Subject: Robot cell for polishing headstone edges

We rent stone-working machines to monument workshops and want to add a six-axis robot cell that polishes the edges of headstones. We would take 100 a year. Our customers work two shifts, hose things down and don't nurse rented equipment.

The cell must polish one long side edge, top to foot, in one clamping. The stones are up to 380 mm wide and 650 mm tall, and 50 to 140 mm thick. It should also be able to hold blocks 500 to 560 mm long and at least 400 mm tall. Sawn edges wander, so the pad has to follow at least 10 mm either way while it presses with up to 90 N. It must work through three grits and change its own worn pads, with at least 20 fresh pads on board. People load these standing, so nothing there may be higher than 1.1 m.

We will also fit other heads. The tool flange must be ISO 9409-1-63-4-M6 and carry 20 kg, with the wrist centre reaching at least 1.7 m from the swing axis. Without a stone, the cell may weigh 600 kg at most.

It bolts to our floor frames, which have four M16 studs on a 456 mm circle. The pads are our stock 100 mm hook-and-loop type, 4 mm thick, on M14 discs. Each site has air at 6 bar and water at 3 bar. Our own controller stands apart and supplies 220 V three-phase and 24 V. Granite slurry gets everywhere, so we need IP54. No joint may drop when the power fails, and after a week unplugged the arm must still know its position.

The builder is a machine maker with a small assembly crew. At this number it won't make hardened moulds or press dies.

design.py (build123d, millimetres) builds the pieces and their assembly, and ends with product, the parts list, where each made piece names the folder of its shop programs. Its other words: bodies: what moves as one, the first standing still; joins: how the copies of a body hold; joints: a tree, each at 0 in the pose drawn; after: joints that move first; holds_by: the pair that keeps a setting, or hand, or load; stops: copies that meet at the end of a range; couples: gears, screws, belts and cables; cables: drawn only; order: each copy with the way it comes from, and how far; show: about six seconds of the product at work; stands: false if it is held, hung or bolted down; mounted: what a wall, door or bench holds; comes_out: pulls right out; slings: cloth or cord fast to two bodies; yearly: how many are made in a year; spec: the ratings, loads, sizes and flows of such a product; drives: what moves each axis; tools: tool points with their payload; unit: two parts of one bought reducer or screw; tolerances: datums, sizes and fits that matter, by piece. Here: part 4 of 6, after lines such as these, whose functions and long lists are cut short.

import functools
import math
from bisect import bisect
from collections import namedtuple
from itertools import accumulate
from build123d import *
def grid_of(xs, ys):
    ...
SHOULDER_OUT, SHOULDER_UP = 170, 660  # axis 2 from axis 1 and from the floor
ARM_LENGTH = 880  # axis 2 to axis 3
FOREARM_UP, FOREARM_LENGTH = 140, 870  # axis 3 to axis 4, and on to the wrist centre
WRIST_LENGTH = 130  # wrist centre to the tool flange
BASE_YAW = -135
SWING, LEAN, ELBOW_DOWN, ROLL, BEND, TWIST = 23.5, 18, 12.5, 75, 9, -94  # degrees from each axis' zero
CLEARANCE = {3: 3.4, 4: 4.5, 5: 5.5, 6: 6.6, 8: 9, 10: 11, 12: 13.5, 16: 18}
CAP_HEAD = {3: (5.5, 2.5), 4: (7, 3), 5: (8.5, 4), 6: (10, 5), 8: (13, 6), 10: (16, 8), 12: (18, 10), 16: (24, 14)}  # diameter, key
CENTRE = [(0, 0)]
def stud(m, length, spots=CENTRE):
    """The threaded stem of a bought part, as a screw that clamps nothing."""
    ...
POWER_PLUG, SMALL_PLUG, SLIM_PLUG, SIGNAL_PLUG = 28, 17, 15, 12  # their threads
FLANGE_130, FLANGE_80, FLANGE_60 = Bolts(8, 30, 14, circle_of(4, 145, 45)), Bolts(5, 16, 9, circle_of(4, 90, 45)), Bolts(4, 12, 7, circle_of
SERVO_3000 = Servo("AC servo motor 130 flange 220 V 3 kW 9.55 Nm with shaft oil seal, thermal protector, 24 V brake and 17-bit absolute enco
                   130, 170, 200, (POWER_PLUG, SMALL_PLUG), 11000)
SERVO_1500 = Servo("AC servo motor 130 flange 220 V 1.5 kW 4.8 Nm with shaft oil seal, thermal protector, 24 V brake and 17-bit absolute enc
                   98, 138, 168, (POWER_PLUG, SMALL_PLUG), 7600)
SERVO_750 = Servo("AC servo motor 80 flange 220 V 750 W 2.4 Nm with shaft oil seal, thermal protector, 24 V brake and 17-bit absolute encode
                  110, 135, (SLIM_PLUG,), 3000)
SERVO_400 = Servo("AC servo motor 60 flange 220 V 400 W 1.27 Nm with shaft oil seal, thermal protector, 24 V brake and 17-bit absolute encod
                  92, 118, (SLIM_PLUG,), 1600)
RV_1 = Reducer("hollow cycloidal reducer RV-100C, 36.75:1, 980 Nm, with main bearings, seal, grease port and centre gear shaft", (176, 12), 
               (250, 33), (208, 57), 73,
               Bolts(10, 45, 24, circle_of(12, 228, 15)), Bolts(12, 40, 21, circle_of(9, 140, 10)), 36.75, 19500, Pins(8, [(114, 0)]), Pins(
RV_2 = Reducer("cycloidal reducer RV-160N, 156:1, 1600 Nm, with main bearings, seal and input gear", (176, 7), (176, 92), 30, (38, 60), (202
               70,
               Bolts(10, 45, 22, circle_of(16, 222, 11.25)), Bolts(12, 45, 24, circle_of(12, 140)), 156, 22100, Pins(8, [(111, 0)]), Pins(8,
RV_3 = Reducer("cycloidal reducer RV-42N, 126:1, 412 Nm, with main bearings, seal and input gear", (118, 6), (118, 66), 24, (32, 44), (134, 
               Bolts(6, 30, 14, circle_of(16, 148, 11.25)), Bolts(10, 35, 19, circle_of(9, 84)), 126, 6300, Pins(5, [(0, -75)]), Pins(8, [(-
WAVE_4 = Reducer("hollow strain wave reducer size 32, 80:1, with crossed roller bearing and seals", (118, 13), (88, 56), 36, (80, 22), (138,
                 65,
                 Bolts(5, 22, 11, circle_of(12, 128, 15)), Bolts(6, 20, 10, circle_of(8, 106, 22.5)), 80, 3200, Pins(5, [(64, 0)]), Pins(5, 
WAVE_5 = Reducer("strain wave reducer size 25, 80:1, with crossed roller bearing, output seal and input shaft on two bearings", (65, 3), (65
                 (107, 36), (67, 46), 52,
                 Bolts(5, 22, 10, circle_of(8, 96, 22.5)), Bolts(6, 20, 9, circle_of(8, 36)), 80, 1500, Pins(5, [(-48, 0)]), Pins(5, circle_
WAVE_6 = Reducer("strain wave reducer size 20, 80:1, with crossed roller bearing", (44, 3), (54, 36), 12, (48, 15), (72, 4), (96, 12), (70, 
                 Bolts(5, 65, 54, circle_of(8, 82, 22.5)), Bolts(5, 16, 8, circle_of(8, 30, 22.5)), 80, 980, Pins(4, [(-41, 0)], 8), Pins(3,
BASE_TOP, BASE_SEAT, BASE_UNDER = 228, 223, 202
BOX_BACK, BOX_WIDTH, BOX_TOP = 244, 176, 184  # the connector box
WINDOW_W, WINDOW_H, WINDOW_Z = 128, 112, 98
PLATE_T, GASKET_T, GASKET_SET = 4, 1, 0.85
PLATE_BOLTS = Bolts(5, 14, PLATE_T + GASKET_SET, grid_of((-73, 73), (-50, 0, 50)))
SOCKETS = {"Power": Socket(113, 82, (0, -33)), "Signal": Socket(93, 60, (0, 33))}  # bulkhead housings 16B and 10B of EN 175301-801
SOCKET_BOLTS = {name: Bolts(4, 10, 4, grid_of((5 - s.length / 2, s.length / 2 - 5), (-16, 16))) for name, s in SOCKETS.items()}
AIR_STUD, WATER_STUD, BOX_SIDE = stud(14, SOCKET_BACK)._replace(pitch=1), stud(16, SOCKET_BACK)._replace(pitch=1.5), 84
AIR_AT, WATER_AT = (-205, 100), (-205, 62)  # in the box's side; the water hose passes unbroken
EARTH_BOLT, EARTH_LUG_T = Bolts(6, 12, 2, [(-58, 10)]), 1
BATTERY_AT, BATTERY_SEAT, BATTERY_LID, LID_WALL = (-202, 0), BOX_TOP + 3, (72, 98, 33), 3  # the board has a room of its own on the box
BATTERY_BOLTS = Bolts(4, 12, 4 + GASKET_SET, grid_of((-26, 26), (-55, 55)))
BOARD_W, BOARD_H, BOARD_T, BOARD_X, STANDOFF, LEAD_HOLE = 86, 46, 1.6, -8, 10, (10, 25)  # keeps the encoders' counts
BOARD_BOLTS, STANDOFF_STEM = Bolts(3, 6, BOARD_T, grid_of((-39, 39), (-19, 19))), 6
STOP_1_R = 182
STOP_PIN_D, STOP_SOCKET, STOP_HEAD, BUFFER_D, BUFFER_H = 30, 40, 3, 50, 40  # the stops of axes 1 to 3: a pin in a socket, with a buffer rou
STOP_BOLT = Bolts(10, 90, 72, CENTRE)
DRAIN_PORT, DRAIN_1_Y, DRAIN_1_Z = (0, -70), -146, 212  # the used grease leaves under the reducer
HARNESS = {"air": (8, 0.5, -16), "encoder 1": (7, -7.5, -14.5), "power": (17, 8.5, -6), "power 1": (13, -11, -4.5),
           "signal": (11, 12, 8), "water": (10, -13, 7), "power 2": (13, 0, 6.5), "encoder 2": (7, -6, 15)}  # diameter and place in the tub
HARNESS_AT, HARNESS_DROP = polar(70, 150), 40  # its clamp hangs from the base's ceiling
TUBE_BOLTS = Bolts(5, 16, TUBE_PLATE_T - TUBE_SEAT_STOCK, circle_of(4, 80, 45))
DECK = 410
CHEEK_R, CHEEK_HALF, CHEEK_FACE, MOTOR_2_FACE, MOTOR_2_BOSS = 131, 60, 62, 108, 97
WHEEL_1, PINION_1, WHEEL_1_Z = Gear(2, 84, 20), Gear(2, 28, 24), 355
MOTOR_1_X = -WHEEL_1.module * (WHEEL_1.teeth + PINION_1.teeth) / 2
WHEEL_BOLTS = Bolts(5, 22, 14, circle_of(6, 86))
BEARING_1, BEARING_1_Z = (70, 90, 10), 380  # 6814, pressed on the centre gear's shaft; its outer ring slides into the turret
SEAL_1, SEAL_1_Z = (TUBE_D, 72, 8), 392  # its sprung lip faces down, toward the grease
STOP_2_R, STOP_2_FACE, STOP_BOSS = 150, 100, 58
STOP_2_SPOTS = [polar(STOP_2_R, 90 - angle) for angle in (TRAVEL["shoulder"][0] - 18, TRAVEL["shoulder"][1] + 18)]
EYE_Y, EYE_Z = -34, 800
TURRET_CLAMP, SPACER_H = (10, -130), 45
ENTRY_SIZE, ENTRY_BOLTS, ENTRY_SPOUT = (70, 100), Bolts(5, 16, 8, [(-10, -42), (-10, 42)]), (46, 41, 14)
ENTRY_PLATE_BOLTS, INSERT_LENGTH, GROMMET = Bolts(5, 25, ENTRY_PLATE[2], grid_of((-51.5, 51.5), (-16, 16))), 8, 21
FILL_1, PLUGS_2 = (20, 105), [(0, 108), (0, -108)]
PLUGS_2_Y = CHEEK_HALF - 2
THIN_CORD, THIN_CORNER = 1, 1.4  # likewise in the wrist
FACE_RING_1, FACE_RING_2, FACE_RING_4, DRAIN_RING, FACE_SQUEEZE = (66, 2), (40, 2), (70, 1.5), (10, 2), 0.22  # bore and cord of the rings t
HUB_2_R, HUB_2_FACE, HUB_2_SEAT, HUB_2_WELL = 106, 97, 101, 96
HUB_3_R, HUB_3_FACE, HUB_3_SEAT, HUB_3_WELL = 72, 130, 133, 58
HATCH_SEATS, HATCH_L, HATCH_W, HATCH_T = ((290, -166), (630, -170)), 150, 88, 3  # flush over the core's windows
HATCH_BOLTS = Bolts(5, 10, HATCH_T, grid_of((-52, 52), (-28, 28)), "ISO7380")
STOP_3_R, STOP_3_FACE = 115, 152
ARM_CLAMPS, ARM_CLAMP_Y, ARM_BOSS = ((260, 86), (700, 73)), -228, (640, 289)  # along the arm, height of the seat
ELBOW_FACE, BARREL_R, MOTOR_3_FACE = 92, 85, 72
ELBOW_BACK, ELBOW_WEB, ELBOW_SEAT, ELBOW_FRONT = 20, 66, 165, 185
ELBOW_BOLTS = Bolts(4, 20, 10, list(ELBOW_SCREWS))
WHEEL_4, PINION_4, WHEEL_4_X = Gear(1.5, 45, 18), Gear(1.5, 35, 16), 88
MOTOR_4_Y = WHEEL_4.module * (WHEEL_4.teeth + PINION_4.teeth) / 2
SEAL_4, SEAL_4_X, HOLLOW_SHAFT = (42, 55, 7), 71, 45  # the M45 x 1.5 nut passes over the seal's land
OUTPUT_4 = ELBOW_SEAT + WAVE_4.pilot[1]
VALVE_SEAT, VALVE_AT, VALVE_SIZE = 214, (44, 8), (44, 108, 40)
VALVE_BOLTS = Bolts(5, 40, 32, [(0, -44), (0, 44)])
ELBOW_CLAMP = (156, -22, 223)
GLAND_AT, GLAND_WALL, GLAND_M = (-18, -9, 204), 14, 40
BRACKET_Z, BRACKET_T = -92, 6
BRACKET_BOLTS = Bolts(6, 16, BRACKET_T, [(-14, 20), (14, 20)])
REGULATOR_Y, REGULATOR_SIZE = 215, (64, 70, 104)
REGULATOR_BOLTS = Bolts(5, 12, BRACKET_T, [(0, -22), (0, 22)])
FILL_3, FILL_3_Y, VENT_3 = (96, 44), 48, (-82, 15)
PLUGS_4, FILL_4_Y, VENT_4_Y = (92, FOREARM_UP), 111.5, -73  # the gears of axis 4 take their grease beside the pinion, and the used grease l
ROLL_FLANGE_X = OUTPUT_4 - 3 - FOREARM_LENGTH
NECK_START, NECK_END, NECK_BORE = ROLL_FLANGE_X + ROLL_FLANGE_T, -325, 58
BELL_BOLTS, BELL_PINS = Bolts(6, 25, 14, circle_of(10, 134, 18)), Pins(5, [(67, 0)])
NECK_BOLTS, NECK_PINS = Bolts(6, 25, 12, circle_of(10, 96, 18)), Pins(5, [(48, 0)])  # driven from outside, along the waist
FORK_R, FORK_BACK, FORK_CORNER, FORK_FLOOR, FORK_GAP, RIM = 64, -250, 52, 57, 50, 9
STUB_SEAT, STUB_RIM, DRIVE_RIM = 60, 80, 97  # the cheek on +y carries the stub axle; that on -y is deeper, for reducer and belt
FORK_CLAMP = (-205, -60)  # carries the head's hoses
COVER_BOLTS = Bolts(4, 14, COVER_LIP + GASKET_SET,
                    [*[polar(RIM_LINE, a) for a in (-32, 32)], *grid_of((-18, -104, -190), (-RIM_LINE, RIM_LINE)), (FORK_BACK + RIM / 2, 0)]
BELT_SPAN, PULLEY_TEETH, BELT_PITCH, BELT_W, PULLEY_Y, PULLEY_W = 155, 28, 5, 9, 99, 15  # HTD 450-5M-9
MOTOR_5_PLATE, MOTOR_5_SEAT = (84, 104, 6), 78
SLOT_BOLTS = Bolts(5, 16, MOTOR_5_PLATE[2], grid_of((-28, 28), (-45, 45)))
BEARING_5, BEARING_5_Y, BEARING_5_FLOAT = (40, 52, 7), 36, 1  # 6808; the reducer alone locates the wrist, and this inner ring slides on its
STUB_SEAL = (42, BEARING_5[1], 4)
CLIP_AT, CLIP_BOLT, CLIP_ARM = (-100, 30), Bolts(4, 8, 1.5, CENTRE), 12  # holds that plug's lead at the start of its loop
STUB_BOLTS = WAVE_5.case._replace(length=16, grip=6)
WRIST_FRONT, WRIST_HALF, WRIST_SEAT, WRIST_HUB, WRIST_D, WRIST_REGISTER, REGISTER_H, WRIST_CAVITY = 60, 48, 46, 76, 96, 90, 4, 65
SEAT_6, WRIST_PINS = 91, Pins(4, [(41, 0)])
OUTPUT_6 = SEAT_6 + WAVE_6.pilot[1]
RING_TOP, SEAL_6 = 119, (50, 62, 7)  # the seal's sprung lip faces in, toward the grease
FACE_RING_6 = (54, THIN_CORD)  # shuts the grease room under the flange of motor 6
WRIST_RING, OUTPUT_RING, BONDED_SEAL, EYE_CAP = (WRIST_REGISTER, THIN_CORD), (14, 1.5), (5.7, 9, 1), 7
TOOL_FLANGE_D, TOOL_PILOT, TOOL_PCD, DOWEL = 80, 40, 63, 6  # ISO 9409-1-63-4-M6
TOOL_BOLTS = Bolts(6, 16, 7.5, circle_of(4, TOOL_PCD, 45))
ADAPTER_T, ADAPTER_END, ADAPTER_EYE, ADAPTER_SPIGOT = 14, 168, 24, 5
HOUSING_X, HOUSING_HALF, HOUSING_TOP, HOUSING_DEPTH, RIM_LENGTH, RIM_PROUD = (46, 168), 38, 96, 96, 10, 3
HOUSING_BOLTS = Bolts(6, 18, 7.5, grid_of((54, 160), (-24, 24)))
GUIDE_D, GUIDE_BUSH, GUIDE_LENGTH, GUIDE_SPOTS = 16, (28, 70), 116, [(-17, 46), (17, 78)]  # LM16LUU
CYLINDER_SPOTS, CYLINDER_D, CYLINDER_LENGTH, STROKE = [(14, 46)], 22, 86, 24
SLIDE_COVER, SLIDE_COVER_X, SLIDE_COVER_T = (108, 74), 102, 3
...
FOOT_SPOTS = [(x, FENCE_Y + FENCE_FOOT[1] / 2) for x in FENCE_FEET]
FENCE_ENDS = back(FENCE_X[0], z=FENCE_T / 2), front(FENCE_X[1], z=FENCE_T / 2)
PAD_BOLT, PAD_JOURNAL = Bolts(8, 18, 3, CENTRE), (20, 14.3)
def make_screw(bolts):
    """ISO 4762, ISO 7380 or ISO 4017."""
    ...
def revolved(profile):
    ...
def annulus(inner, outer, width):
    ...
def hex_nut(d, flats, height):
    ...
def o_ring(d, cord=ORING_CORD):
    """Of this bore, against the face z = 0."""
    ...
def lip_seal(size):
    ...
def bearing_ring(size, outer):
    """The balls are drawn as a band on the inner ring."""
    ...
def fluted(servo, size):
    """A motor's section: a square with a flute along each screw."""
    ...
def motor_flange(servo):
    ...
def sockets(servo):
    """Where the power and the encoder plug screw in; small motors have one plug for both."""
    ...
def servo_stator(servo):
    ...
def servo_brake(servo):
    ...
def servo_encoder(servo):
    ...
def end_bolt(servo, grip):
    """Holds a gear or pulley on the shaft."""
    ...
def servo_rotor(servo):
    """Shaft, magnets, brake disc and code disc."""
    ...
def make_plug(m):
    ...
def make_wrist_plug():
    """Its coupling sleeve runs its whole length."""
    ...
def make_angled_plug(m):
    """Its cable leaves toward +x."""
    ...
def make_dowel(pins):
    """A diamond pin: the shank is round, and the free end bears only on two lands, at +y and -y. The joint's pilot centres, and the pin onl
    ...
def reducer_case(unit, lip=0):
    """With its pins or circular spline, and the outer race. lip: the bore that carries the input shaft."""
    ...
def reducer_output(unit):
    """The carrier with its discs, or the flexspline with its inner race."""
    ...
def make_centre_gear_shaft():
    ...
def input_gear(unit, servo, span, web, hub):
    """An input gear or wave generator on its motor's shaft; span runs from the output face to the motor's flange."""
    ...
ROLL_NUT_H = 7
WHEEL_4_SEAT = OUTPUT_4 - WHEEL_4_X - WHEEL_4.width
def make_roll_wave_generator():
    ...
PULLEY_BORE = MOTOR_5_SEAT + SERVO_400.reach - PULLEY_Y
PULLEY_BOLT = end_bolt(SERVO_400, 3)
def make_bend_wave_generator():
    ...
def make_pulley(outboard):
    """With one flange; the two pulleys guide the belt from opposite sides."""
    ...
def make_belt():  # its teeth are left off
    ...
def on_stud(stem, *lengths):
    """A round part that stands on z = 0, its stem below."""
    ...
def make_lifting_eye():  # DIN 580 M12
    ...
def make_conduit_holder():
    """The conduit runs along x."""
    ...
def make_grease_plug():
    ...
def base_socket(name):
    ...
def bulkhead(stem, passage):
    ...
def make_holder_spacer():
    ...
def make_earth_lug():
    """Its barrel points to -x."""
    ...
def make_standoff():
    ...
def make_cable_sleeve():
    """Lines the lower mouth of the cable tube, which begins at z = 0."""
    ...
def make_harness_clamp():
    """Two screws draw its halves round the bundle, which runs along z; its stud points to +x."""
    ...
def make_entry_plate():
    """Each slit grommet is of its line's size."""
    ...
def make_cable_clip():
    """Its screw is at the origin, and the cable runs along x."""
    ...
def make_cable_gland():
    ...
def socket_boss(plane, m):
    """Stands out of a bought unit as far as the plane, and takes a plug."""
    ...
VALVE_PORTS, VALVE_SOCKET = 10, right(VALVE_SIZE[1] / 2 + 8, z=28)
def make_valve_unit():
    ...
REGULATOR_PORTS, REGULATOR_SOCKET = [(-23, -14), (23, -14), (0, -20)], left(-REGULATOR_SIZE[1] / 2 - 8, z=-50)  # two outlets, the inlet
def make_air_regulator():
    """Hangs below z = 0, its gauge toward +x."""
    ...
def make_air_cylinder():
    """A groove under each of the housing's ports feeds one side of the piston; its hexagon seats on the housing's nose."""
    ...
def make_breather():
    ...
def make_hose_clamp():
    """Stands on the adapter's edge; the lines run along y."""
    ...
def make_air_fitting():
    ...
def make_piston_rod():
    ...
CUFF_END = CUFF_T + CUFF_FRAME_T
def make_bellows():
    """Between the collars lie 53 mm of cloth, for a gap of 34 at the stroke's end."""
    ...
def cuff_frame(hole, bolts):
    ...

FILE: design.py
def make_eye_cap():
    return revolved([(0, EYE_CAP), *steps((ADAPTER_EYE + 0.8, 0, EYE_CAP, 1, 0.5))[::-1], *steps((ADAPTER_EYE - 3, 0, EYE_CAP - 1.5)), (0, EYE_CAP - 1.5)])


UNION_STUD = stud(10, 10)._replace(pitch=1)  # left-hand: the turning that tightens nose and disc tightens the rotor too
MOTOR_COLLAR, SPINDLE_SOCKET = NOSE_X - CARRIAGE_X, back(-47.5, z=20 - SPINDLE_MOTOR)


def make_spindle_motor():
    with BuildPart() as motor:
        motor_flange(SERVO_750)
        prism(down(-FLANGE_80.grip), fluted(SERVO_750, 79), SPINDLE_MOTOR - FLANGE_80.grip)
        socket_boss(SPINDLE_SOCKET, SMALL_PLUG)
        spin([(0, -SPINDLE_MOTOR), *steps((15.06, -SPINDLE_MOTOR, 22 - SPINDLE_MOTOR), (43, 22 - SPINDLE_MOTOR, -16), (22.06, -16, 3)), (0, 3)], mode=Mode.SUBTRACT)
        drill(down(-SPINDLE_MOTOR), UNION_BOLTS.spots, UNION_BOLTS.m, 10)
    return motor.part


def make_spindle_rotor():
    start, end = -SPINDLE_MOTOR - SHAFT_TAIL, MOTOR_COLLAR + MOTOR_NOSE.length
    return revolved(steps((15, start, 22.1 - SPINDLE_MOTOR), (42, 22.1 - SPINDLE_MOTOR, -16.1), (22, -16.1, MOTOR_COLLAR), (MOTOR_NOSE.m, MOTOR_COLLAR, end, 0, 1))
                    + steps((UNION_STUD.m, start, start + UNION_STUD.length + 2), (6, start + UNION_STUD.length + 2, end))[::-1])


UNION_BEARING, UNION_SEAL = (20, 28), 34  # from the motor's back


def make_water_union():
    """The housing. Its window takes the spanner, and lets what the face seal weeps run off outside the motor."""
    flange, (inlet, reach), (low, high) = UNION_BOLTS.grip, UNION_INLET, UNION_BEARING
    inside = steps((24, 0, flange + 8), (12.06, flange + 8, low - 0.05), (24.06, low - 0.05, high + 0.05), (12.06, high + 0.05, UNION_SEAL), (6, UNION_SEAL, inlet + 4))
    with BuildPart() as union:
        spin([*steps((76, 0, flange, 0, 1), (40, flange, UNION_LENGTH, 0, 2)), (0, UNION_LENGTH), (0, inlet + 4), *inside[::-1]])
        prism(left(-17, z=inlet), circles(13), reach - 17)
        drill(left(-reach, z=inlet), CENTRE, 5.8, reach)
        prism(right(-21, z=flange + 4), rectangle(26, 8), 42, Mode.SUBTRACT)
        clear(up(flange), UNION_BOLTS)
    return union.part


def make_water_union_rotor():
    """Screws into the spindle's shaft, and seals on its end."""
    (low, high), start = UNION_BEARING, SHAFT_TAIL - UNION_STUD.length
    with BuildPart() as rotor:
        spin(steps((UNION_STUD.m, start, SHAFT_TAIL, 0.5), (12, SHAFT_TAIL, low), (24, low, high), (12, high, UNION_SEAL)) + steps((6, start, UNION_SEAL))[::-1])
        prism(up(SHAFT_TAIL), hexagon(15) - circles(6), 6)
    return rotor.part


def make_backing_disc():
    face = PAD_X - DISC_X
    return revolved([(DISC_STUD.m / 2, 0), (14, 0), (15, 16, 3), (DISC_D / 2, 20, 3), (DISC_D / 2, face), (5, face), (5, 19), (DISC_STUD.m / 2, 19)])


LIFT_PISTON = (-LIFT - 36, -LIFT - 26)  # from the cabinet's top, lowered
LIFT_PORTS = [front(24, z=z) for z in (-16, LIFT_PISTON[0] - 10)]
ISLAND_PORTS = grid_of(range(-45, 46, 18), (-20, -6))
ISLAND_INLET, ISLAND_SOCKET = [right(ISLAND_SIZE[1] / 2 + 8, x, ISLAND_SIZE[2] / 2) for x in (-25, 25)]


def make_lift_cylinder():
    low, high, nose = LIFT_PISTON[0], LIFT_PISTON[1] + LIFT, 16 - TOP_T
    with BuildPart() as cylinder:
        spin([(0, low - 20), *steps((20, low - 20, -TOP_T, 1), (LIFT_NOSE[0], -TOP_T, nose, 0, 0.5)), *steps((16.06, low, high), (LIFT_ROD.m + 0.06, high, nose))[::-1], (0, low)])
        for port in LIFT_PORTS:
            prism(port, circles(9) - circles(4), -16)
    return cylinder.part


def make_lift_rod():
    end = SEAT_H - SEAT_BOSS + LIFT_ROD.length
    return revolved([(0, LIFT_PISTON[0]), *steps((16, *LIFT_PISTON), (LIFT_ROD.m, LIFT_PISTON[1], end, 0, 0.5)), (0, end)])


def make_valve_island():
    """The cell's air and the controller's cable come to its inlet and socket from below."""
    length, width, height = ISLAND_SIZE
    with BuildPart() as island:
        prism(Plane.XY, rectangle(length, width, 3) - circles(CLEARANCE[4], ISLAND_BOLTS.spots), ISLAND_BOLTS.grip)
        prism(Plane.XY, rectangle(length - 22, width), height - 8)
        prism(up(height - 8), circles(9, ISLAND_PORTS) - circles(4, ISLAND_PORTS), 8)
        socket_boss(ISLAND_INLET, HARNESS["air"][0])
        socket_boss(ISLAND_SOCKET, SIGNAL_PLUG)
    return island.part


FOOT_STEM = LEG_Z + 35


def make_cabinet_foot():
    with BuildPart() as foot:
        spin([(0, 0), (50, 0), (50, 6, 3), (20, 16, 10), (13, 26), (8, 26), (8, FOOT_STEM), (0, FOOT_STEM)])
        prism(up(26), hexagon(19), 10)
        drill(up(20), [(-36, 0), (36, 0)], 10, 20)
    return foot.part


PAD_STUD = (40, 112)


def make_levelling_pad():
    with BuildPart() as pad:
        spin([(0, 0), (FOOT_D / 2, 0), (FOOT_D / 2, 16, 3), (42, 16), (38, PAD_STUD[0], 4), (8, PAD_STUD[0]), (8, PAD_STUD[1]), (0, PAD_STUD[1])])
        for angle in (15, 75, 135):
            prism(up(15), Rot(0, 0, angle) * rectangle(108, 16, 4), 12)
    return pad.part


def make_slab():
    with BuildPart() as slab:
        with BuildSketch(left(-SLAB_GAP)):
            with BuildLine():
                ThreePointArc(*SLAB_EDGE[:3])
                Spline(*SLAB_EDGE[2:8])
                ThreePointArc(*SLAB_EDGE[7:])
                Line(SLAB_EDGE[-1], SLAB_EDGE[0])
            make_face()
        extrude(amount=SLAB_T, dir=(0, -1, 0))
    return slab.part


def make_grip_screw():
    with BuildPart() as screw:
        spin([(0, -GRIP_SCREWS.length), *steps((GRIP_SCREWS.m, -GRIP_SCREWS.length, 0, 1.2)), (0, 0)])
        prism(Plane.XY, hexagon(CAP_HEAD[GRIP_SCREWS.m][0]), 10)
    return screw.part


def make_grip_pad():
    """Its face on z = 0; the ball joint inside is left off"""
    d, height = GRIP_PAD
    return revolved([(0, 0), *steps((d, 0, 9, 1, 4), (24, 9, height, 0, 1)), *steps((GRIP_SCREWS.m, height - GRIP_SOCKET, height))[::-1], (0, height - GRIP_SOCKET)])


def make_hinge_screw():  # ISO 7379
    d, length = HINGE_SHOULDER
    with BuildPart() as screw:
        add(on_stud(HINGE_BOLT, (d - 0.02, 0, length), (13, length, length + 5.5, 0, 0.5)))
        prism(down(length + 5.5), hexagon(4), 3.3, Mode.SUBTRACT)
    return screw.part


def make_hinge_bush():
    seat, flange, rim = HINGE_BUSH
    return revolved(steps((flange, 0, rim), (seat + 0.04, rim, DOOR_BLOCK, 0, 0.4)) + steps((HINGE_SHOULDER[0] + 0.06, 0, DOOR_BLOCK))[::-1])


LATCH_REACH = 10


def make_door_latch():
    """Its collar stands on z = 0, its magnet toward +z."""
    return revolved([(0, -40), *steps((HINGE_BUSH[0] + 0.04, -40, 0, 0.5), (13, 0, 1), (7, 1, LATCH_REACH)), (0, LATCH_REACH)])


# ================================================================ places
def on(frame, plane, turn=0):
    return frame * plane.location * Rot(0, 0, turn)


def spread(place, spots):
    return [place * Pos(*spot) for spot in spots]


BASE = Rot(0, 0, BASE_YAW)
TURRET = BASE * Rot(0, 0, SWING)
LOWER_ARM = TURRET * Pos(SHOULDER_OUT, 0, SHOULDER_UP) * Rot(0, LEAN - 90, 0)
UPPER_ARM = LOWER_ARM * Pos(ARM_LENGTH, 0, 0) * Rot(0, 90 + ELBOW_DOWN, 0)
FOREARM = UPPER_ARM * Pos(FOREARM_LENGTH, 0, FOREARM_UP) * Rot(ROLL, 0, 0)
HAND = FOREARM * Rot(0, BEND, 0)
HEAD = HAND * Pos(WRIST_LENGTH, 0, 0) * Rot(TWIST + 90, 0, 0) * Rot(0, 90, 0)  # at zero the hose clamp faces the fork's holder
CABINET = Pos(*CABINET_AT) * Rot(0, 0, CABINET_YAW)
FIXTURE = Pos(*FIXTURE_AT) * Rot(0, 0, FIXTURE_YAW)

# each axis: its motor and where that sits, its reducer and where the case and the output sit, and the bodies that carry them
Drive = namedtuple("Drive", "servo motor rotor unit case output carrier driven")
MOTOR_1, MOTOR_2, MOTOR_3 = on(TURRET, down(DECK, MOTOR_1_X)), on(TURRET, left(MOTOR_2_FACE, **AXIS_2)), on(UPPER_ARM, left(MOTOR_3_FACE))
MOTOR_4, MOTOR_5, MOTOR_6 = on(UPPER_ARM, front(ELBOW_WEB, MOTOR_4_Y, **AXIS_4)), on(FOREARM, left(-MOTOR_5_SEAT, -BELT_SPAN)), on(HAND, front(WRIST_FRONT))
QUARTER = Rot(0, 0, 90)
DRIVES = {
    "Swing": Drive(SERVO_3000, MOTOR_1, MOTOR_1 * Rot(0, 0, 180 / PINION_1.teeth), RV_1, on(TURRET, up(BASE_SEAT)), on(BASE, up(BASE_SEAT)), "turret", "base"),
    "Shoulder": Drive(SERVO_3000, MOTOR_2 * Rot(0, 0, 180), MOTOR_2, RV_2, on(TURRET, right(-HUB_2_SEAT, **AXIS_2)), on(LOWER_ARM, right(-HUB_2_SEAT)), "turret",
                      "lower arm"),
    "Elbow": Drive(SERVO_1500, MOTOR_3 * QUARTER, MOTOR_3, RV_3, on(UPPER_ARM, right(-HUB_3_SEAT)), on(LOWER_ARM, right(-HUB_3_SEAT, ARM_LENGTH)), "upper arm",
                   "lower arm"),
    "Roll": Drive(SERVO_750, MOTOR_4 * QUARTER, MOTOR_4, WAVE_4, on(UPPER_ARM, back(OUTPUT_4, **AXIS_4)), on(FOREARM, back(OUTPUT_4 - FOREARM_LENGTH)), "upper arm",
                  "forearm"),
    "Bend": Drive(SERVO_400, MOTOR_5 * QUARTER, MOTOR_5, WAVE_5, on(FOREARM, left(-WRIST_SEAT)), on(HAND, left(-WRIST_SEAT)), "forearm", "wrist"),
    "Twist": Drive(SERVO_400, MOTOR_6 * Rot(0, 0, -90), MOTOR_6, WAVE_6, on(HAND, back(OUTPUT_6)), on(HEAD, down(OUTPUT_6 - WRIST_LENGTH)), "wrist", "head"),
}
AXIS1, AXIS2, AXIS3, AXIS4, AXIS5, AXIS6 = DRIVES.values()
INPUT_GEARS = {"Shoulder": (MOTOR_2_FACE + HUB_2_SEAT, 10, 44), "Elbow": (MOTOR_3_FACE + HUB_3_SEAT, 10, 40), "Twist": (OUTPUT_6 - WRIST_FRONT, 3, 0)}  # span, web, hub
WASHER_T = 3


def at_z(place, z):
    return place * Pos(0, 0, z)


def under(place, z):
    return on(place, down(z))


PLATE = on(BASE, back(-BOX_BACK - GASKET_SET, z=WINDOW_Z))
BULKHEADS = [on(BASE, left(-BOX_SIDE, *spot)) for spot in (AIR_AT, WATER_AT)]
ENTRY = on(at_z(TURRET, DECK), ENTRY_FACE)
BATTERY = on(BASE, up(BATTERY_SEAT, *BATTERY_AT))
BOARD = on(BATTERY, up(STANDOFF, BOARD_X), 90)
# from its clamp the harness makes a slack turn in the base, so that 730 mm of it share the swing: x, y, z, heading from -x, slope from upright
HARNESS_RUN = [BASE * Pos(x, y, z) * Rot(0, 0, turn) * Rot(0, -slope, 0) for x, y, z, turn, slope in (
    (*HARNESS_AT, BASE_UNDER - HARNESS_DROP, 225, 90), (0, 91, 119, 213, 134), (54, 110, 68, 180, 117), (109, 55, 48, 90, 90), (54, 0, 48, 0, 90), (0, 0, 102, 0, 0))]
PINIONS = [at_z(d.rotor, d.servo.spigot + 1) for d in (AXIS1, AXIS4)]
PULLEYS = [on(FOREARM, left(-PULLEY_Y, x)) for x in (0, -BELT_SPAN)]
HATCHES = [on(LOWER_ARM, right(y, x)) for x, y in HATCH_SEATS]
RIMS = [on(FOREARM, right(STUB_RIM)), on(FOREARM, left(-DRIVE_RIM))]
STUB, CLIP = on(FOREARM, left(STUB_SEAT + STUB_BOLTS.grip)), on(FOREARM, right(FORK_FLOOR, *CLIP_AT))
VALVE = on(UPPER_ARM, up(VALVE_SEAT, *VALVE_AT))
BRACKET = on(UPPER_ARM, up(BRACKET_Z - BRACKET_T))
REGULATOR = BRACKET * Pos(0, REGULATOR_Y)
SIGNAL_PLUGS = [on(VALVE, VALVE_SOCKET), on(REGULATOR, REGULATOR_SOCKET)]
EARTH = under(BASE, BASE_UNDER) * Pos(*EARTH_BOLT.spots[0])
GLAND = on(UPPER_ARM, up(GLAND_AT[2], *GLAND_AT[:2]))
HOLDERS = [on(TURRET, up(DECK - 8 + SPACER_H, *TURRET_CLAMP), 90), *[on(LOWER_ARM, up(seat, x, ARM_CLAMP_Y)) for x, seat in ARM_CLAMPS],
           on(UPPER_ARM, up(ELBOW_CLAMP[2], *ELBOW_CLAMP[:2]), 90),
           on(FOREARM, down(FORK_CLAMP[1], FORK_CLAMP[0]))]
GREASE_PLUGS = [on(TURRET, up(DECK - 8, *FILL_1)), on(BASE, left(DRAIN_1_Y, z=DRAIN_1_Z)), *spread(on(TURRET, right(PLUGS_2_Y, **AXIS_2)), PLUGS_2),
                *[on(UPPER_ARM, seat) for seat in (right(FILL_3_Y, *FILL_3), back(*VENT_3), right(FILL_4_Y, *PLUGS_4), left(VENT_4_Y, *PLUGS_4))]]
BUFFERS = [on(BASE, up(BASE_TOP, STOP_1_R)), *spread(on(TURRET, left(-STOP_2_FACE, **AXIS_2)), STOP_2_SPOTS),
           on(LOWER_ARM, right(-STOP_3_FACE, ARM_LENGTH - STOP_3_R))]
POWER_PLUGS, ENCODER_PLUGS = [[on(d.motor, sockets(d.servo)[k]) for d in (AXIS1, AXIS2, AXIS3)] for k in (0, 1)]
WRIST_PLUGS = [on(d.motor, sockets(d.servo)[0]) for d in (AXIS4, AXIS5, AXIS6)]
WRIST_RINGS = [under(MOTOR_6, REGISTER_H), on(HAND, front(SEAT_6 - ring_depth(WRIST_RING))), on(HAND, back(RING_BACK + ring_depth(WRIST_RING)))]

SLIDE_NOSE, CARRIAGE = on(HEAD, front(HOUSING_X[1])), on(HEAD, front(CARRIAGE_X))
SPINDLE = CARRIAGE * Pos(*SPINDLE_AT)
SPINDLE_PLUG = on(SPINDLE, SPINDLE_SOCKET)
UNION, HOSE_CLAMP = under(SPINDLE, -SPINDLE_MOTOR), on(HEAD, left(-TOOL_FLANGE_D / 2, HOSE_CLAMP_X, ADAPTER_T / 2))
BREATHER, SLIDE_TOP = on(HEAD, left(-HOUSING_HALF, BREATHER_X, VENT_AT[1])), on(HEAD, up(HOUSING_TOP, SLIDE_COVER_X))

LEGS = grid_of((0, LEG_PITCH[0]), (0, LEG_PITCH[1]))
RAILS = (FRAME_FOOT + LEG / 2, CABINET_H - LEG / 2)
TABLE, NUT_16 = CABINET_H + TOP_T, (16, 24, 14.8)
BOX_FRONT = on(CABINET, left(-LEG / 2, LEG_PITCH[0] + LEG / 2))
PANELS = [on(CABINET, side(y, LEG_PITCH[0] / 2, SIDE_BOX_Z)) for side, y in ((right, -PANEL_FACE), (left, LEG_PITCH[1] + PANEL_FACE))]
DOORWAY = (FRAME_FOOT + LEG, CABINET_H - LEG)
HINGES = [on(CABINET, side(z, LEG / 2 + DOOR_GAP + DOOR_HEEL)) for side, z in zip((up, down), DOORWAY)]
BUSHES = [at_z(place, HINGE_BOSS[1] + play) for place, play in zip(HINGES, (0, HINGE_PLAY))]  # the door stands on the lower one
DOOR_BLOCKS = [at_z(BUSHES[0], HINGE_BUSH[2]), under(BUSHES[1], HINGE_BUSH[2] + DOOR_BLOCK)]
LATCH = on(CABINET, left(SHEET_T - PANEL_FACE + LATCH_REACH, DOOR_LATCH_X, DOORWAY[1] + SHEET_T - PANEL_FACE))
HOOD_FRONT = on(CABINET, left(HOOD_AT[1] - HOOD_D / 2, HOOD_AT[0], TABLE + HOOD_H / 2))
HOOD_TOP, ISLAND = CABINET * Pos(*HOOD_AT, TABLE + HOOD_H), on(BOX_FRONT, down(-SHEET_T - TOP_T, *ISLAND_AT))
FINGERS = [CABINET * Pos(x, y, TABLE) * Rot(0, 0, angle + 180) * Pos(-FINGER_R - FINGER_HOLES[0], 0) for x, y in MAGAZINES for angle in FINGER_ANGLES]
ISLAND_PLUG = on(ISLAND, ISLAND_SOCKET)
LIFTS = [on(CABINET, up(TABLE, x, y), 180 * (x > LEG_PITCH[0])) for x, y in MAGAZINES]  # their ports face each other
GRITS = {"Blue": (0, 4), "Red": (1, 3), "Black": (2, 5)}  # the magazines of each grit
STACKS = [[at_z(LIFTS[k], SEAT_H + n * STACK_PAD_T) for k in pair for n in (0, 1)] for pair in GRITS.values()]

POSTS = [(POST_D / 2, FAR_TOP), (-SPAN - POST_D / 2, NEAR_TOP)]
LIDS = [FIXTURE * Pos(0, y, top) for y, top in POSTS]
LUGS = [FIXTURE * Pos(0, y) * Rot(0, 0, turn) * Pos(POST_W / 2 + FOOT_OUT, 0, LUG_Z) for y in LUG_Y for turn in (0, 180)]
POST_BACK = on(FIXTURE, right(POST_D, z=GRIP_Z))
GRIP_PADS = spread(at_z(POST_BACK, -POST_D - SLAB_GAP), GRIP_SCREWS.spots)
FENCE, BED_TOP = on(FIXTURE, left(FENCE_Y, z=BED_Z + BED_T)), at_z(FIXTURE, BED_Z + BED_T)
GAUGE = on(FENCE, FENCE_ENDS[1])  # where it is kept
TOES = on(FIXTURE, up(TOE_Z + TOE_LUG[2], y=-SPAN - POST_D - TOE_LUG[1] / 2))
CLAMP_NUT = on(FIXTURE, left(-SPAN - POST_D, z=SCREW_Z))
CLAMP_PAD = on(FIXTURE, right(CLAMP_BACK - SPAN, z=SCREW_Z))
JOURNAL_END = at_z(CLAMP_PAD, PAD_JOURNAL[1])

SCREWS = {  # the body, the screws, and the faces under their heads
    "Cable tube screw": ("base", TUBE_BOLTS, under(BASE, BASE_UNDER - TUBE_BOLTS.grip)),
    "Earth screw": ("base", EARTH_BOLT, under(BASE, BASE_UNDER - EARTH_BOLT.grip)),
    "Connector plate screw": ("base", PLATE_BOLTS, at_z(PLATE, PLATE_T)),
    "Board screw": ("base", BOARD_BOLTS, at_z(BOARD, BOARD_T)),
    "Battery lid screw": ("base", BATTERY_BOLTS, at_z(BATTERY, BATTERY_BOLTS.grip)),
    **{f"{name} socket screw": ("base", bolts, PLATE * Pos(*SOCKETS[name].at, PLATE_T + bolts.grip)) for name, bolts in SOCKET_BOLTS.items()},
    "Swing stop screw": ("base", STOP_BOLT, at_z(BUFFERS[0], STOP_BOLT.grip - STOP_SOCKET)),
    "Shoulder stop screw": ("turret", STOP_BOLT, *[at_z(p, STOP_BOLT.grip - STOP_SOCKET) for p in BUFFERS[1:3]]),
    "Elbow stop screw": ("lower arm", STOP_BOLT, at_z(BUFFERS[3], STOP_BOLT.grip - STOP_SOCKET)),
    "Entry hood screw": ("turret", ENTRY_BOLTS, at_z(TURRET, DECK + ENTRY_BOLTS.grip)),

    "Entry plate screw": ("turret", ENTRY_PLATE_BOLTS, at_z(ENTRY, ENTRY_PLATE_BOLTS.grip)),
    **{f"{axis} motor screw": (d.carrier, d.servo.bolts, under(d.motor, -d.servo.bolts.grip)) for axis, d in DRIVES.items()},
    **{f"{axis} case screw": (d.carrier, d.unit.case, under(d.case, d.unit.flange[1])) for axis, d in DRIVES.items()},
    **{f"{axis} output screw": (d.driven, d.unit.out, under(d.output, -d.unit.out.grip)) for axis, d in DRIVES.items()},
    "Swing output screw": ("base", RV_1.out, on(AXIS1.output, down(-RV_1.out.grip), 180)),
    "Bend case screw": ("forearm", WAVE_5.case, at_z(AXIS5.case, WAVE_5.pilot[1])),
    "Twist case screw": ("wrist", WAVE_6.case, at_z(MOTOR_6, WAVE_6.case.grip)),
    **{f"{axis} shaft screw": (f"{axis.lower()} rotor", end_bolt(DRIVES[axis].servo, web), at_z(DRIVES[axis].rotor, DRIVES[axis].servo.reach + web))
       for axis, (_, web, _) in INPUT_GEARS.items()},
    "Swing shaft screw": ("swing rotor", end_bolt(SERVO_3000, 1 + WASHER_T)._replace(length=16), at_z(PINIONS[0], PINION_1_LENGTH + WASHER_T)),
    "Roll shaft screw": ("roll rotor", end_bolt(SERVO_750, 3 + WASHER_T), at_z(PINIONS[1], PINION_4_LENGTH + WASHER_T)),
    "Bend shaft screw": ("bend rotor", PULLEY_BOLT, at_z(PULLEYS[1], PULLEY_BORE + PULLEY_BOLT.grip)),
    "Pulley screw": ("bend input", PULLEY_BOLT, at_z(PULLEYS[0], PULLEY_BORE + PULLEY_BOLT.grip)),
    "Swing wheel screw": ("swing input", WHEEL_BOLTS, at_z(TURRET, WHEEL_1_Z + WHEEL_BOLTS.grip)),
    "Hatch screw": ("lower arm", HATCH_BOLTS, *[at_z(p, HATCH_T) for p in HATCHES]),
    "Elbow cover screw": ("upper arm", ELBOW_BOLTS, on(UPPER_ARM, back(ELBOW_BACK - ELBOW_BOLTS.grip, **AXIS_4))),
    "Valve screw": ("upper arm", VALVE_BOLTS, at_z(VALVE, VALVE_BOLTS.grip)),
    "Bracket screw": ("upper arm", BRACKET_BOLTS, on(BRACKET, down(0, y=2 * BRACKET_BOLTS.spots[0][1]))),
    "Regulator screw": ("upper arm", REGULATOR_BOLTS, at_z(REGULATOR, BRACKET_T)),
    "Bell screw": ("forearm", BELL_BOLTS, on(FOREARM, front(NECK_START + BELL_BOLTS.grip))),
    "Neck screw": ("forearm", NECK_BOLTS, on(FOREARM, back(NECK_END - NECK_BOLTS.grip))),
    "Motor plate screw": ("forearm", SLOT_BOLTS, at_z(MOTOR_5, SLOT_BOLTS.grip)),
    "Stub axle screw": ("forearm", STUB_BOLTS, under(STUB, 0)),
    "Clip screw": ("forearm", CLIP_BOLT, at_z(CLIP, CLIP_BOLT.grip)),
    "Fork cover screw": ("forearm", COVER_BOLTS, *[at_z(p, COVER_BOLTS.grip) for p in RIMS]),
    "Adapter screw": ("head", TOOL_BOLTS, at_z(HEAD, TOOL_BOLTS.grip)),
    "Housing screw": ("head", HOUSING_BOLTS, under(HEAD, ADAPTER_T - HOUSING_BOLTS.grip)),
    "Guide screw": ("carriage", GUIDE_BOLTS, at_z(CARRIAGE, CARRIAGE_T)),
    "Piston rod screw": ("carriage", ROD_BOLTS, at_z(CARRIAGE, CARRIAGE_T)),
    "Nose cuff screw": ("head", NOSE_CUFF_BOLTS, at_z(SLIDE_NOSE, NOSE_CUFF_BOLTS.grip)),
    "Carriage cuff screw": ("carriage", CARRIAGE_CUFF_BOLTS, at_z(CARRIAGE, CARRIAGE_T)),
    "Spindle motor screw": ("carriage", SPINDLE_BOLTS, under(SPINDLE, -SPINDLE_BOLTS.grip)),
    "Union screw": ("carriage", UNION_BOLTS, at_z(UNION, UNION_BOLTS.grip)),
    "Hose clamp screw": ("head", HOSE_BOLTS, at_z(HOSE_CLAMP, HOSE_BOLTS.grip)),
    "Slide cover screw": ("head", SLIDE_COVER_BOLTS, at_z(SLIDE_TOP, SLIDE_COVER_BOLTS.grip)),
    "Side box screw": ("base", SIDE_BOX_BOLTS, BOX_FRONT),
    "Bezel screw": ("base", HOOD_BOLTS, at_z(HOOD_FRONT, HOOD_T)),
    "Finger screw": ("base", FINGER_BOLTS, at_z(CABINET, TABLE + FINGER_T)),
    "Blade screw": ("base", BLADE_BOLTS, at_z(HOOD_TOP, BLADE_Z + BLADE_T)),
    "Island screw": ("base", ISLAND_BOLTS, at_z(ISLAND, ISLAND_BOLTS.grip)),
    "Cap screw": ("base", CAP_BOLTS, *[at_z(p, LID_T + CAP_BOLTS.grip) for p in LIDS]),
    "Bed screw": ("base", BED_BOLTS, at_z(FIXTURE, BED_Z + BED_BOLTS.grip)),
    "Fence screw": ("base", FENCE_BOLTS, *spread(at_z(BED_TOP, FENCE_BOLTS.grip), FOOT_SPOTS)),
    "Gauge screw": ("base", GAUGE_BOLTS, at_z(GAUGE, GAUGE_BOLTS.grip)),
    "Rest screw": ("base", REST_BOLTS, BED_TOP * Pos(*REST_AT, REST_BOLTS.grip)),
    "Toe bolt": ("base", TOE_BOLTS, at_z(TOES, TOE_BOLTS.grip)),
    "Clamp nut bolt": ("base", NUT_BOLTS, at_z(CLAMP_NUT, NUT_BOLTS.grip)),
    "Clamp pad screw": ("clamp", PAD_BOLT, at_z(JOURNAL_END, PAD_BOLT.grip)),
}


LINKS = {"Swing": ("Turret", "Base"), "Shoulder": ("Turret", "Lower arm"), "Elbow": ("Elbow housing", "Lower arm"), "Roll": ("Elbow housing", "Roll flange"),
         "Bend": ("Fork", "Wrist housing"), "Twist": ("Twist motor flange", "Tool flange")}  # what each reducer's case and output sit on
DOWELS = {  # the body, the piece that they are pressed into, the dowels, and the face that they stand out of
    **{f"{axis} case dowel": (d.carrier, LINKS[axis][0], d.unit.case_pins, under(d.case, d.unit.pilot[1])) for axis, d in DRIVES.items()},
    **{f"{axis} output dowel": (d.driven, LINKS[axis][1], d.unit.out_pins, d.output) for axis, d in DRIVES.items()},
    "Bend case dowel": ("forearm", "Fork", WAVE_5.case_pins, at_z(AXIS5.case, WAVE_5.flange[1])),
    "Bell dowel": ("forearm", "Roll flange", BELL_PINS, on(FOREARM, front(NECK_START))),
    "Neck dowel": ("forearm", "Fork", NECK_PINS, on(FOREARM, back(NECK_END))),
    "Wrist dowel": ("wrist", "Wrist housing", WRIST_PINS, MOTOR_6),
}


def dowels(name):
    """Each is pressed in with its relieved sides toward and away from the joint's axis."""
    *_, pins, face = DOWELS[name]
    return copies([face * Pos(x, y, -pins.d) * Rot(0, 0, math.degrees(math.atan2(y, x))) for x, y in pins.spots], make_dowel(pins))


def screws(name):
    _, bolts, *faces = SCREWS[name]
    screw = make_screw(bolts)
    return [place * screw for face in faces for place in spread(face, bolts.spots)]


def copies(places, piece):
    return [place * piece for place in places]


if __name__ == "__main__":
    assembly = Compound(children=[
        BASE * make_base(),  # Base-1
        at_z(BASE, BASE_UNDER - TUBE_BOLTS.grip) * make_cable_tube(),  # Cable tube-1
        at_z(BASE, BASE_UNDER - TUBE_BOLTS.grip) * make_tube_flange(),  # Tube flange-1
        at_z(BASE, BASE_UNDER - TUBE_BOLTS.grip) * make_cable_sleeve(),  # Cable sleeve-1
        HARNESS_RUN[0] * make_harness_clamp(),  # Cable clamp-1
        PLATE * make_connector_plate(),  # Connector plate-1
        at_z(PLATE, -GASKET_SET) * make_plate_gasket(),  # Plate gasket-1
        BOARD * make_battery_board(),  # Battery board-1
        *copies(spread(at_z(BOARD, -STANDOFF), BOARD_BOLTS.spots), make_standoff()),  # Standoff
        BATTERY * make_battery_gasket(),  # Battery gasket-1
        at_z(BATTERY, GASKET_SET) * make_battery_lid(),  # Battery lid-1
        PLATE * Pos(*SOCKETS["Power"].at, PLATE_T) * base_socket("Power"),  # Power socket-1
        PLATE * Pos(*SOCKETS["Signal"].at, PLATE_T) * base_socket("Signal"),  # Signal socket-1
        BULKHEADS[0] * bulkhead(AIR_STUD, HARNESS["air"][0]),  # Air bulkhead-1
        BULKHEADS[1] * bulkhead(WATER_STUD, HARNESS["water"][0]),  # Water bulkhead-1
        EARTH * make_earth_lug(),  # Earth lug-1
        at_z(EARTH, EARTH_LUG_T) * annulus(6.4, 11, EARTH_BOLT.grip - EARTH_LUG_T),  # Earth washer-1
        *copies([at_z(face, -ring_depth(FACE_RING_1)) for face in (under(BASE, BASE_UNDER), AXIS1.output)], o_ring(*FACE_RING_1)),  # Base O-ring
        AXIS1.output * Pos(*DRAIN_PORT, -ring_depth(DRAIN_RING)) * o_ring(*DRAIN_RING),  # Drain O-ring-1
        *copies(BUFFERS, make_stop_pin()),  # Stop pin
        *copies(BUFFERS[:3], annulus(STOP_PIN_D, BUFFER_D, BUFFER_H)),  # Buffer
        TURRET * make_turret(),  # Turret-1
        at_z(TURRET, DECK) * make_entry_gasket(),  # Entry gasket-1
        at_z(TURRET, DECK) * make_entry_hood(),  # Entry hood-1
        *copies(spread(ENTRY, ENTRY_PLATE_BOLTS.spots), revolved(steps((6, -INSERT_LENGTH, 0)) + steps((5, -INSERT_LENGTH, 0))[::-1])),  # Entry insert
        ENTRY * make_entry_plate(),  # Entry plate-1
        at_z(HOLDERS[0], -SPACER_H) * make_holder_spacer(),  # Holder spacer-1
        AXIS1.motor * servo_stator(AXIS1.servo),  # Swing stator-1
        AXIS1.rotor * servo_rotor(AXIS1.servo),  # Swing rotor-1
        AXIS1.motor * servo_brake(AXIS1.servo),  # Swing brake-1
        AXIS1.motor * servo_encoder(AXIS1.servo),  # Swing encoder-1
        AXIS1.case * reducer_case(AXIS1.unit),  # Swing reducer case-1
        AXIS1.output * reducer_output(AXIS1.unit),  # Swing reducer output-1
        AXIS1.case * make_centre_gear_shaft(),  # Swing reducer input-1
        at_z(TURRET, WHEEL_1_Z) * make_swing_wheel(),  # Swing wheel-1
        PINIONS[0] * make_swing_pinion(),  # Swing pinion-1
        *copies([at_z(PINIONS[0], PINION_1_LENGTH)], annulus(CLEARANCE[6], 32, WASHER_T)),  # Swing shaft washer
        at_z(TURRET, BEARING_1_Z) * bearing_ring(BEARING_1, True),  # Swing bearing outer ring-1
        at_z(TURRET, BEARING_1_Z) * bearing_ring(BEARING_1, False),  # Swing bearing inner ring-1
        under(TURRET, SEAL_1_Z + SEAL_1[2]) * lip_seal(SEAL_1),  # Swing seal-1
        at_z(AXIS1.case, RV_1.pilot[1]) * o_ring(RV_1.pilot[0]),  # Swing O-ring-1
        *copies([MOTOR_1, MOTOR_2, MOTOR_3, at_z(AXIS4.case, WAVE_4.pilot[1])], o_ring(SERVO_3000.pilot)),  # Pilot O-ring
        *copies(POWER_PLUGS, make_plug(POWER_PLUG)),  # Power plug
        *copies(ENCODER_PLUGS, make_plug(SMALL_PLUG)),  # Encoder plug
        *copies(GREASE_PLUGS, make_grease_plug()),  # Grease plug
        *copies(HOLDERS, make_conduit_holder()),  # Conduit holder
        on(TURRET, up(EYE_Z, SHOULDER_OUT, EYE_Y)) * make_lifting_eye(),  # Lifting eye-1
        AXIS2.motor * servo_stator(AXIS2.servo),  # Shoulder stator-1
        AXIS2.rotor * servo_rotor(AXIS2.servo),  # Shoulder rotor-1
        AXIS2.motor * servo_brake(AXIS2.servo),  # Shoulder brake-1
        AXIS2.motor * servo_encoder(AXIS2.servo),  # Shoulder encoder-1
        AXIS2.case * reducer_case(AXIS2.unit),  # Shoulder reducer case-1
        AXIS2.output * reducer_output(AXIS2.unit),  # Shoulder reducer output-1
        AXIS2.case * input_gear(RV_2, SERVO_3000, *INPUT_GEARS["Shoulder"]),  # Shoulder reducer input-1
        at_z(AXIS2.case, RV_2.pilot[1]) * o_ring(RV_2.pilot[0]),  # Shoulder O-ring-1
        LOWER_ARM * make_lower_arm(),  # Lower arm-1
        *copies([at_z(d.output, -ring_depth(FACE_RING_2)) for d in (AXIS2, AXIS3)], o_ring(*FACE_RING_2)),  # Hub O-ring
        *copies(HATCHES, make_arm_hatch()),  # Arm hatch
        BUFFERS[3] * annulus(STOP_PIN_D, BUFFER_D, BUFFER_H),  # Elbow buffer-1
        UPPER_ARM * make_elbow_housing(),  # Elbow housing-1
        AXIS3.motor * servo_stator(AXIS3.servo),  # Elbow stator-1
        AXIS3.rotor * servo_rotor(AXIS3.servo),  # Elbow rotor-1
        AXIS3.motor * servo_brake(AXIS3.servo),  # Elbow brake-1
        AXIS3.motor * servo_encoder(AXIS3.servo),  # Elbow encoder-1
        AXIS3.case * reducer_case(AXIS3.unit),  # Elbow reducer case-1
        AXIS3.output * reducer_output(AXIS3.unit),  # Elbow reducer output-1
        AXIS3.case * input_gear(RV_3, SERVO_1500, *INPUT_GEARS["Elbow"]),  # Elbow reducer input-1
        at_z(AXIS3.case, RV_3.pilot[1]) * o_ring(RV_3.pilot[0]),  # Elbow O-ring-1
        UPPER_ARM * make_elbow_cover(),  # Elbow cover-1
        on(UPPER_ARM, back(ELBOW_BACK, **AXIS_4)) * make_elbow_gasket(),  # Elbow gasket-1
        GLAND * make_cable_gland(),  # Cable gland-1
        at_z(GLAND, -GLAND_WALL - 5) * hex_nut(GLAND_M, 46, 5),  # Gland nut-1
        VALVE * make_valve_unit(),  # Valve unit-1
        *copies(SIGNAL_PLUGS, make_plug(SIGNAL_PLUG)),  # Signal plug
        BRACKET * make_regulator_bracket(),  # Regulator bracket-1
        REGULATOR * make_air_regulator(),  # Air regulator-1
        AXIS4.motor * servo_stator(AXIS4.servo),  # Roll stator-1
        AXIS4.rotor * servo_rotor(AXIS4.servo),  # Roll rotor-1
        AXIS4.motor * servo_brake(AXIS4.servo),  # Roll brake-1
        AXIS4.motor * servo_encoder(AXIS4.servo),  # Roll encoder-1
        AXIS4.case * reducer_case(AXIS4.unit, 56),  # Roll reducer case-1
        AXIS4.output * reducer_output(AXIS4.unit),  # Roll reducer output-1
        AXIS4.case * make_roll_wave_generator(),  # Roll reducer input-1
        at_z(AXIS4.case, WHEEL_4_SEAT) * make_roll_wheel(),  # Roll wheel-1
        at_z(AXIS4.case, WHEEL_4_SEAT + WHEEL_4.width) * annulus(HOLLOW_SHAFT, 58, ROLL_NUT_H),  # Roll shaft nut-1
        PINIONS[1] * make_roll_pinion(),  # Roll pinion-1
        at_z(PINIONS[1], PINION_4_LENGTH) * annulus(CLEARANCE[5], 28, WASHER_T),  # Roll shaft washer-1
        on(UPPER_ARM, front(SEAL_4_X, **AXIS_4)) * lip_seal(SEAL_4),  # Roll seal-1
        under(MOTOR_4, ring_depth(FACE_RING_4)) * o_ring(*FACE_RING_4),  # Roll O-ring-1
        on(FOREARM, front(ROLL_FLANGE_X)) * make_roll_flange(),  # Roll flange-1
        AXIS4.output * make_roll_sleeve(),  # Roll sleeve-1
        WRIST_PLUGS[0] * make_angled_plug(SLIM_PLUG),  # Roll plug-1
        *copies(WRIST_PLUGS[1:], make_wrist_plug()),  # Wrist plug
        on(FOREARM, front(NECK_START)) * make_forearm_neck(),  # Forearm neck-1
        FOREARM * make_fork(),  # Fork-1
        *copies(RIMS, make_cover_gasket()),  # Cover gasket
        *copies([under(p, GASKET_SET) for p in RIMS], make_fork_cover()),  # Fork cover
        AXIS5.motor * servo_stator(AXIS5.servo),  # Bend stator-1
        AXIS5.rotor * servo_rotor(AXIS5.servo),  # Bend rotor-1
        AXIS5.motor * servo_brake(AXIS5.servo),  # Bend brake-1
        AXIS5.motor * servo_encoder(AXIS5.servo),  # Bend encoder-1
        AXIS5.case * reducer_case(AXIS5.unit, 20),  # Bend reducer case-1
        AXIS5.output * reducer_output(AXIS5.unit),  # Bend reducer output-1
        AXIS5.case * make_bend_wave_generator(),  # Bend reducer input-1
        MOTOR_5 * make_bend_motor_plate(),  # Bend motor plate-1
        PULLEYS[0] * make_pulley(False),  # Driven pulley-1
        PULLEYS[1] * make_pulley(True),  # Motor pulley-1
        at_z(PULLEYS[0], (PULLEY_W - BELT_W) / 2) * make_belt(),  # Belt-1
        STUB * make_stub_axle(),  # Stub axle-1
        on(HAND, right(BEARING_5_Y)) * bearing_ring(BEARING_5, True),  # Bend bearing outer ring-1
        on(HAND, right(BEARING_5_Y)) * bearing_ring(BEARING_5, False),  # Bend bearing inner ring-1
        HAND * make_wrist_housing(),  # Wrist housing-1
        CLIP * make_cable_clip(),  # Cable clip-1
        under(AXIS5.case, WAVE_5.flange[1]) * o_ring(WAVE_5.collar[0], THIN_CORD),  # Bend O-ring-1
        on(HAND, left(WRIST_HALF)) * lip_seal(STUB_SEAL),  # Stub seal-1
        at_z(AXIS5.output, -WAVE_5.out.grip) * make_pressure_ring(),  # Pressure ring-1
        *copies(WRIST_RINGS, o_ring(*WRIST_RING)),  # Wrist O-ring
        at_z(AXIS6.case, WAVE_6.pilot[1]) * o_ring(WAVE_6.pilot[0], THIN_CORD),  # Twist O-ring-1
        under(AXIS6.case, WAVE_6.flange[1]) * o_ring(WAVE_6.collar[0], THIN_CORD),  # Flange O-ring-1
        AXIS6.motor * servo_stator(AXIS6.servo),  # Twist stator-1
        AXIS6.rotor * servo_rotor(AXIS6.servo),  # Twist rotor-1
        AXIS6.motor * servo_brake(AXIS6.servo),  # Twist brake-1
        AXIS6.motor * servo_encoder(AXIS6.servo),  # Twist encoder-1
        AXIS6.case * reducer_case(AXIS6.unit),  # Twist reducer case-1
        AXIS6.output * reducer_output(AXIS6.unit),  # Twist reducer output-1
        AXIS6.case * input_gear(WAVE_6, SERVO_400, *INPUT_GEARS["Twist"]),  # Twist reducer input-1
        MOTOR_6 * make_twist_motor_flange(),  # Twist motor flange-1
        under(MOTOR_6, ring_depth(FACE_RING_6)) * o_ring(*FACE_RING_6),  # Motor O-ring-1
        on(HAND, front(RING_BACK)) * make_flange_ring(),  # Flange ring-1
        *copies(spread(at_z(MOTOR_6, WAVE_6.case.grip - BONDED_SEAL[2]), WAVE_6.case.spots), annulus(*BONDED_SEAL)),  # Bonded seal
        at_z(AXIS6.output, -ring_depth(OUTPUT_RING)) * o_ring(*OUTPUT_RING),  # Output O-ring-1
        on(HAND, back(OUTPUT_6 + SEAL_6[2])) * lip_seal(SEAL_6),  # Twist seal-1
        at_z(HEAD, FLANGE_BACK - WRIST_LENGTH) * make_tool_flange(),  # Tool flange-1
        HEAD * Pos(*DOWEL_AT[0], -8) * revolved([(0, 0), *steps((DOWEL, 0, 16, 0.4, 0.4)), (0, 16)]),  # Dowel-1
        HEAD * make_head_adapter(),  # Head adapter-1
        under(HEAD, 0) * o_ring(TOOL_PILOT, THIN_CORD),  # Adapter O-ring-1
        at_z(HEAD, ADAPTER_T - EYE_CAP - 1) * make_eye_cap(),  # Eye cap-1

        HEAD * make_slide_housing(),  # Slide housing-1
        SLIDE_TOP * make_slide_gasket(),  # Slide gasket-1
        at_z(SLIDE_TOP, GASKET_SET) * make_slide_cover(),  # Slide cover-1
        BREATHER * make_breather(),  # Breather-1
        HOSE_CLAMP * make_hose_clamp(),  # Hose clamp-1
        *copies(spread(at_z(SLIDE_NOSE, -GUIDE_BUSH[1]), GUIDE_SPOTS), annulus(GUIDE_D + 0.02, *GUIDE_BUSH)),  # Guide bush
        *copies(spread(on(HEAD, right(HOUSING_HALF)), PORT_STUD.spots), make_air_fitting()),  # Air fitting
        *copies(spread(at_z(CARRIAGE, CARRIAGE_T - GUIDE_BOLTS.grip - GUIDE_LENGTH), GUIDE_SPOTS), make_guide_shaft()),  # Guide shaft
        *copies(spread(SLIDE_NOSE, CYLINDER_SPOTS), make_air_cylinder()),  # Air cylinder
        *copies(spread(SLIDE_NOSE, CYLINDER_SPOTS), make_piston_rod()),  # Piston rod
        SLIDE_NOSE * make_bellows(),  # Bellows-1
        at_z(SLIDE_NOSE, CUFF_T) * cuff_frame(CLEARANCE[NOSE_CUFF_BOLTS.m], NOSE_CUFF_BOLTS),  # Nose cuff frame-1
        at_z(CARRIAGE, -CUFF_END) * cuff_frame(CARRIAGE_CUFF_BOLTS.m, CARRIAGE_CUFF_BOLTS),  # Carriage cuff frame-1
        CARRIAGE * make_carriage_plate(),  # Carriage plate-1
        SPINDLE * make_spindle_motor(),  # Spindle motor-1
        SPINDLE_PLUG * make_plug(SMALL_PLUG),  # Spindle plug-1
        SPINDLE * make_spindle_rotor(),  # Spindle rotor-1
        UNION * make_water_union(),  # Water union-1
        UNION * make_water_union_rotor(),  # Water union rotor-1
        at_z(SPINDLE, NOSE_X - CARRIAGE_X) * make_spindle_nose(),  # Spindle nose-1
        at_z(SPINDLE, DISC_X - CARRIAGE_X) * make_backing_disc(),  # Backing disc-1
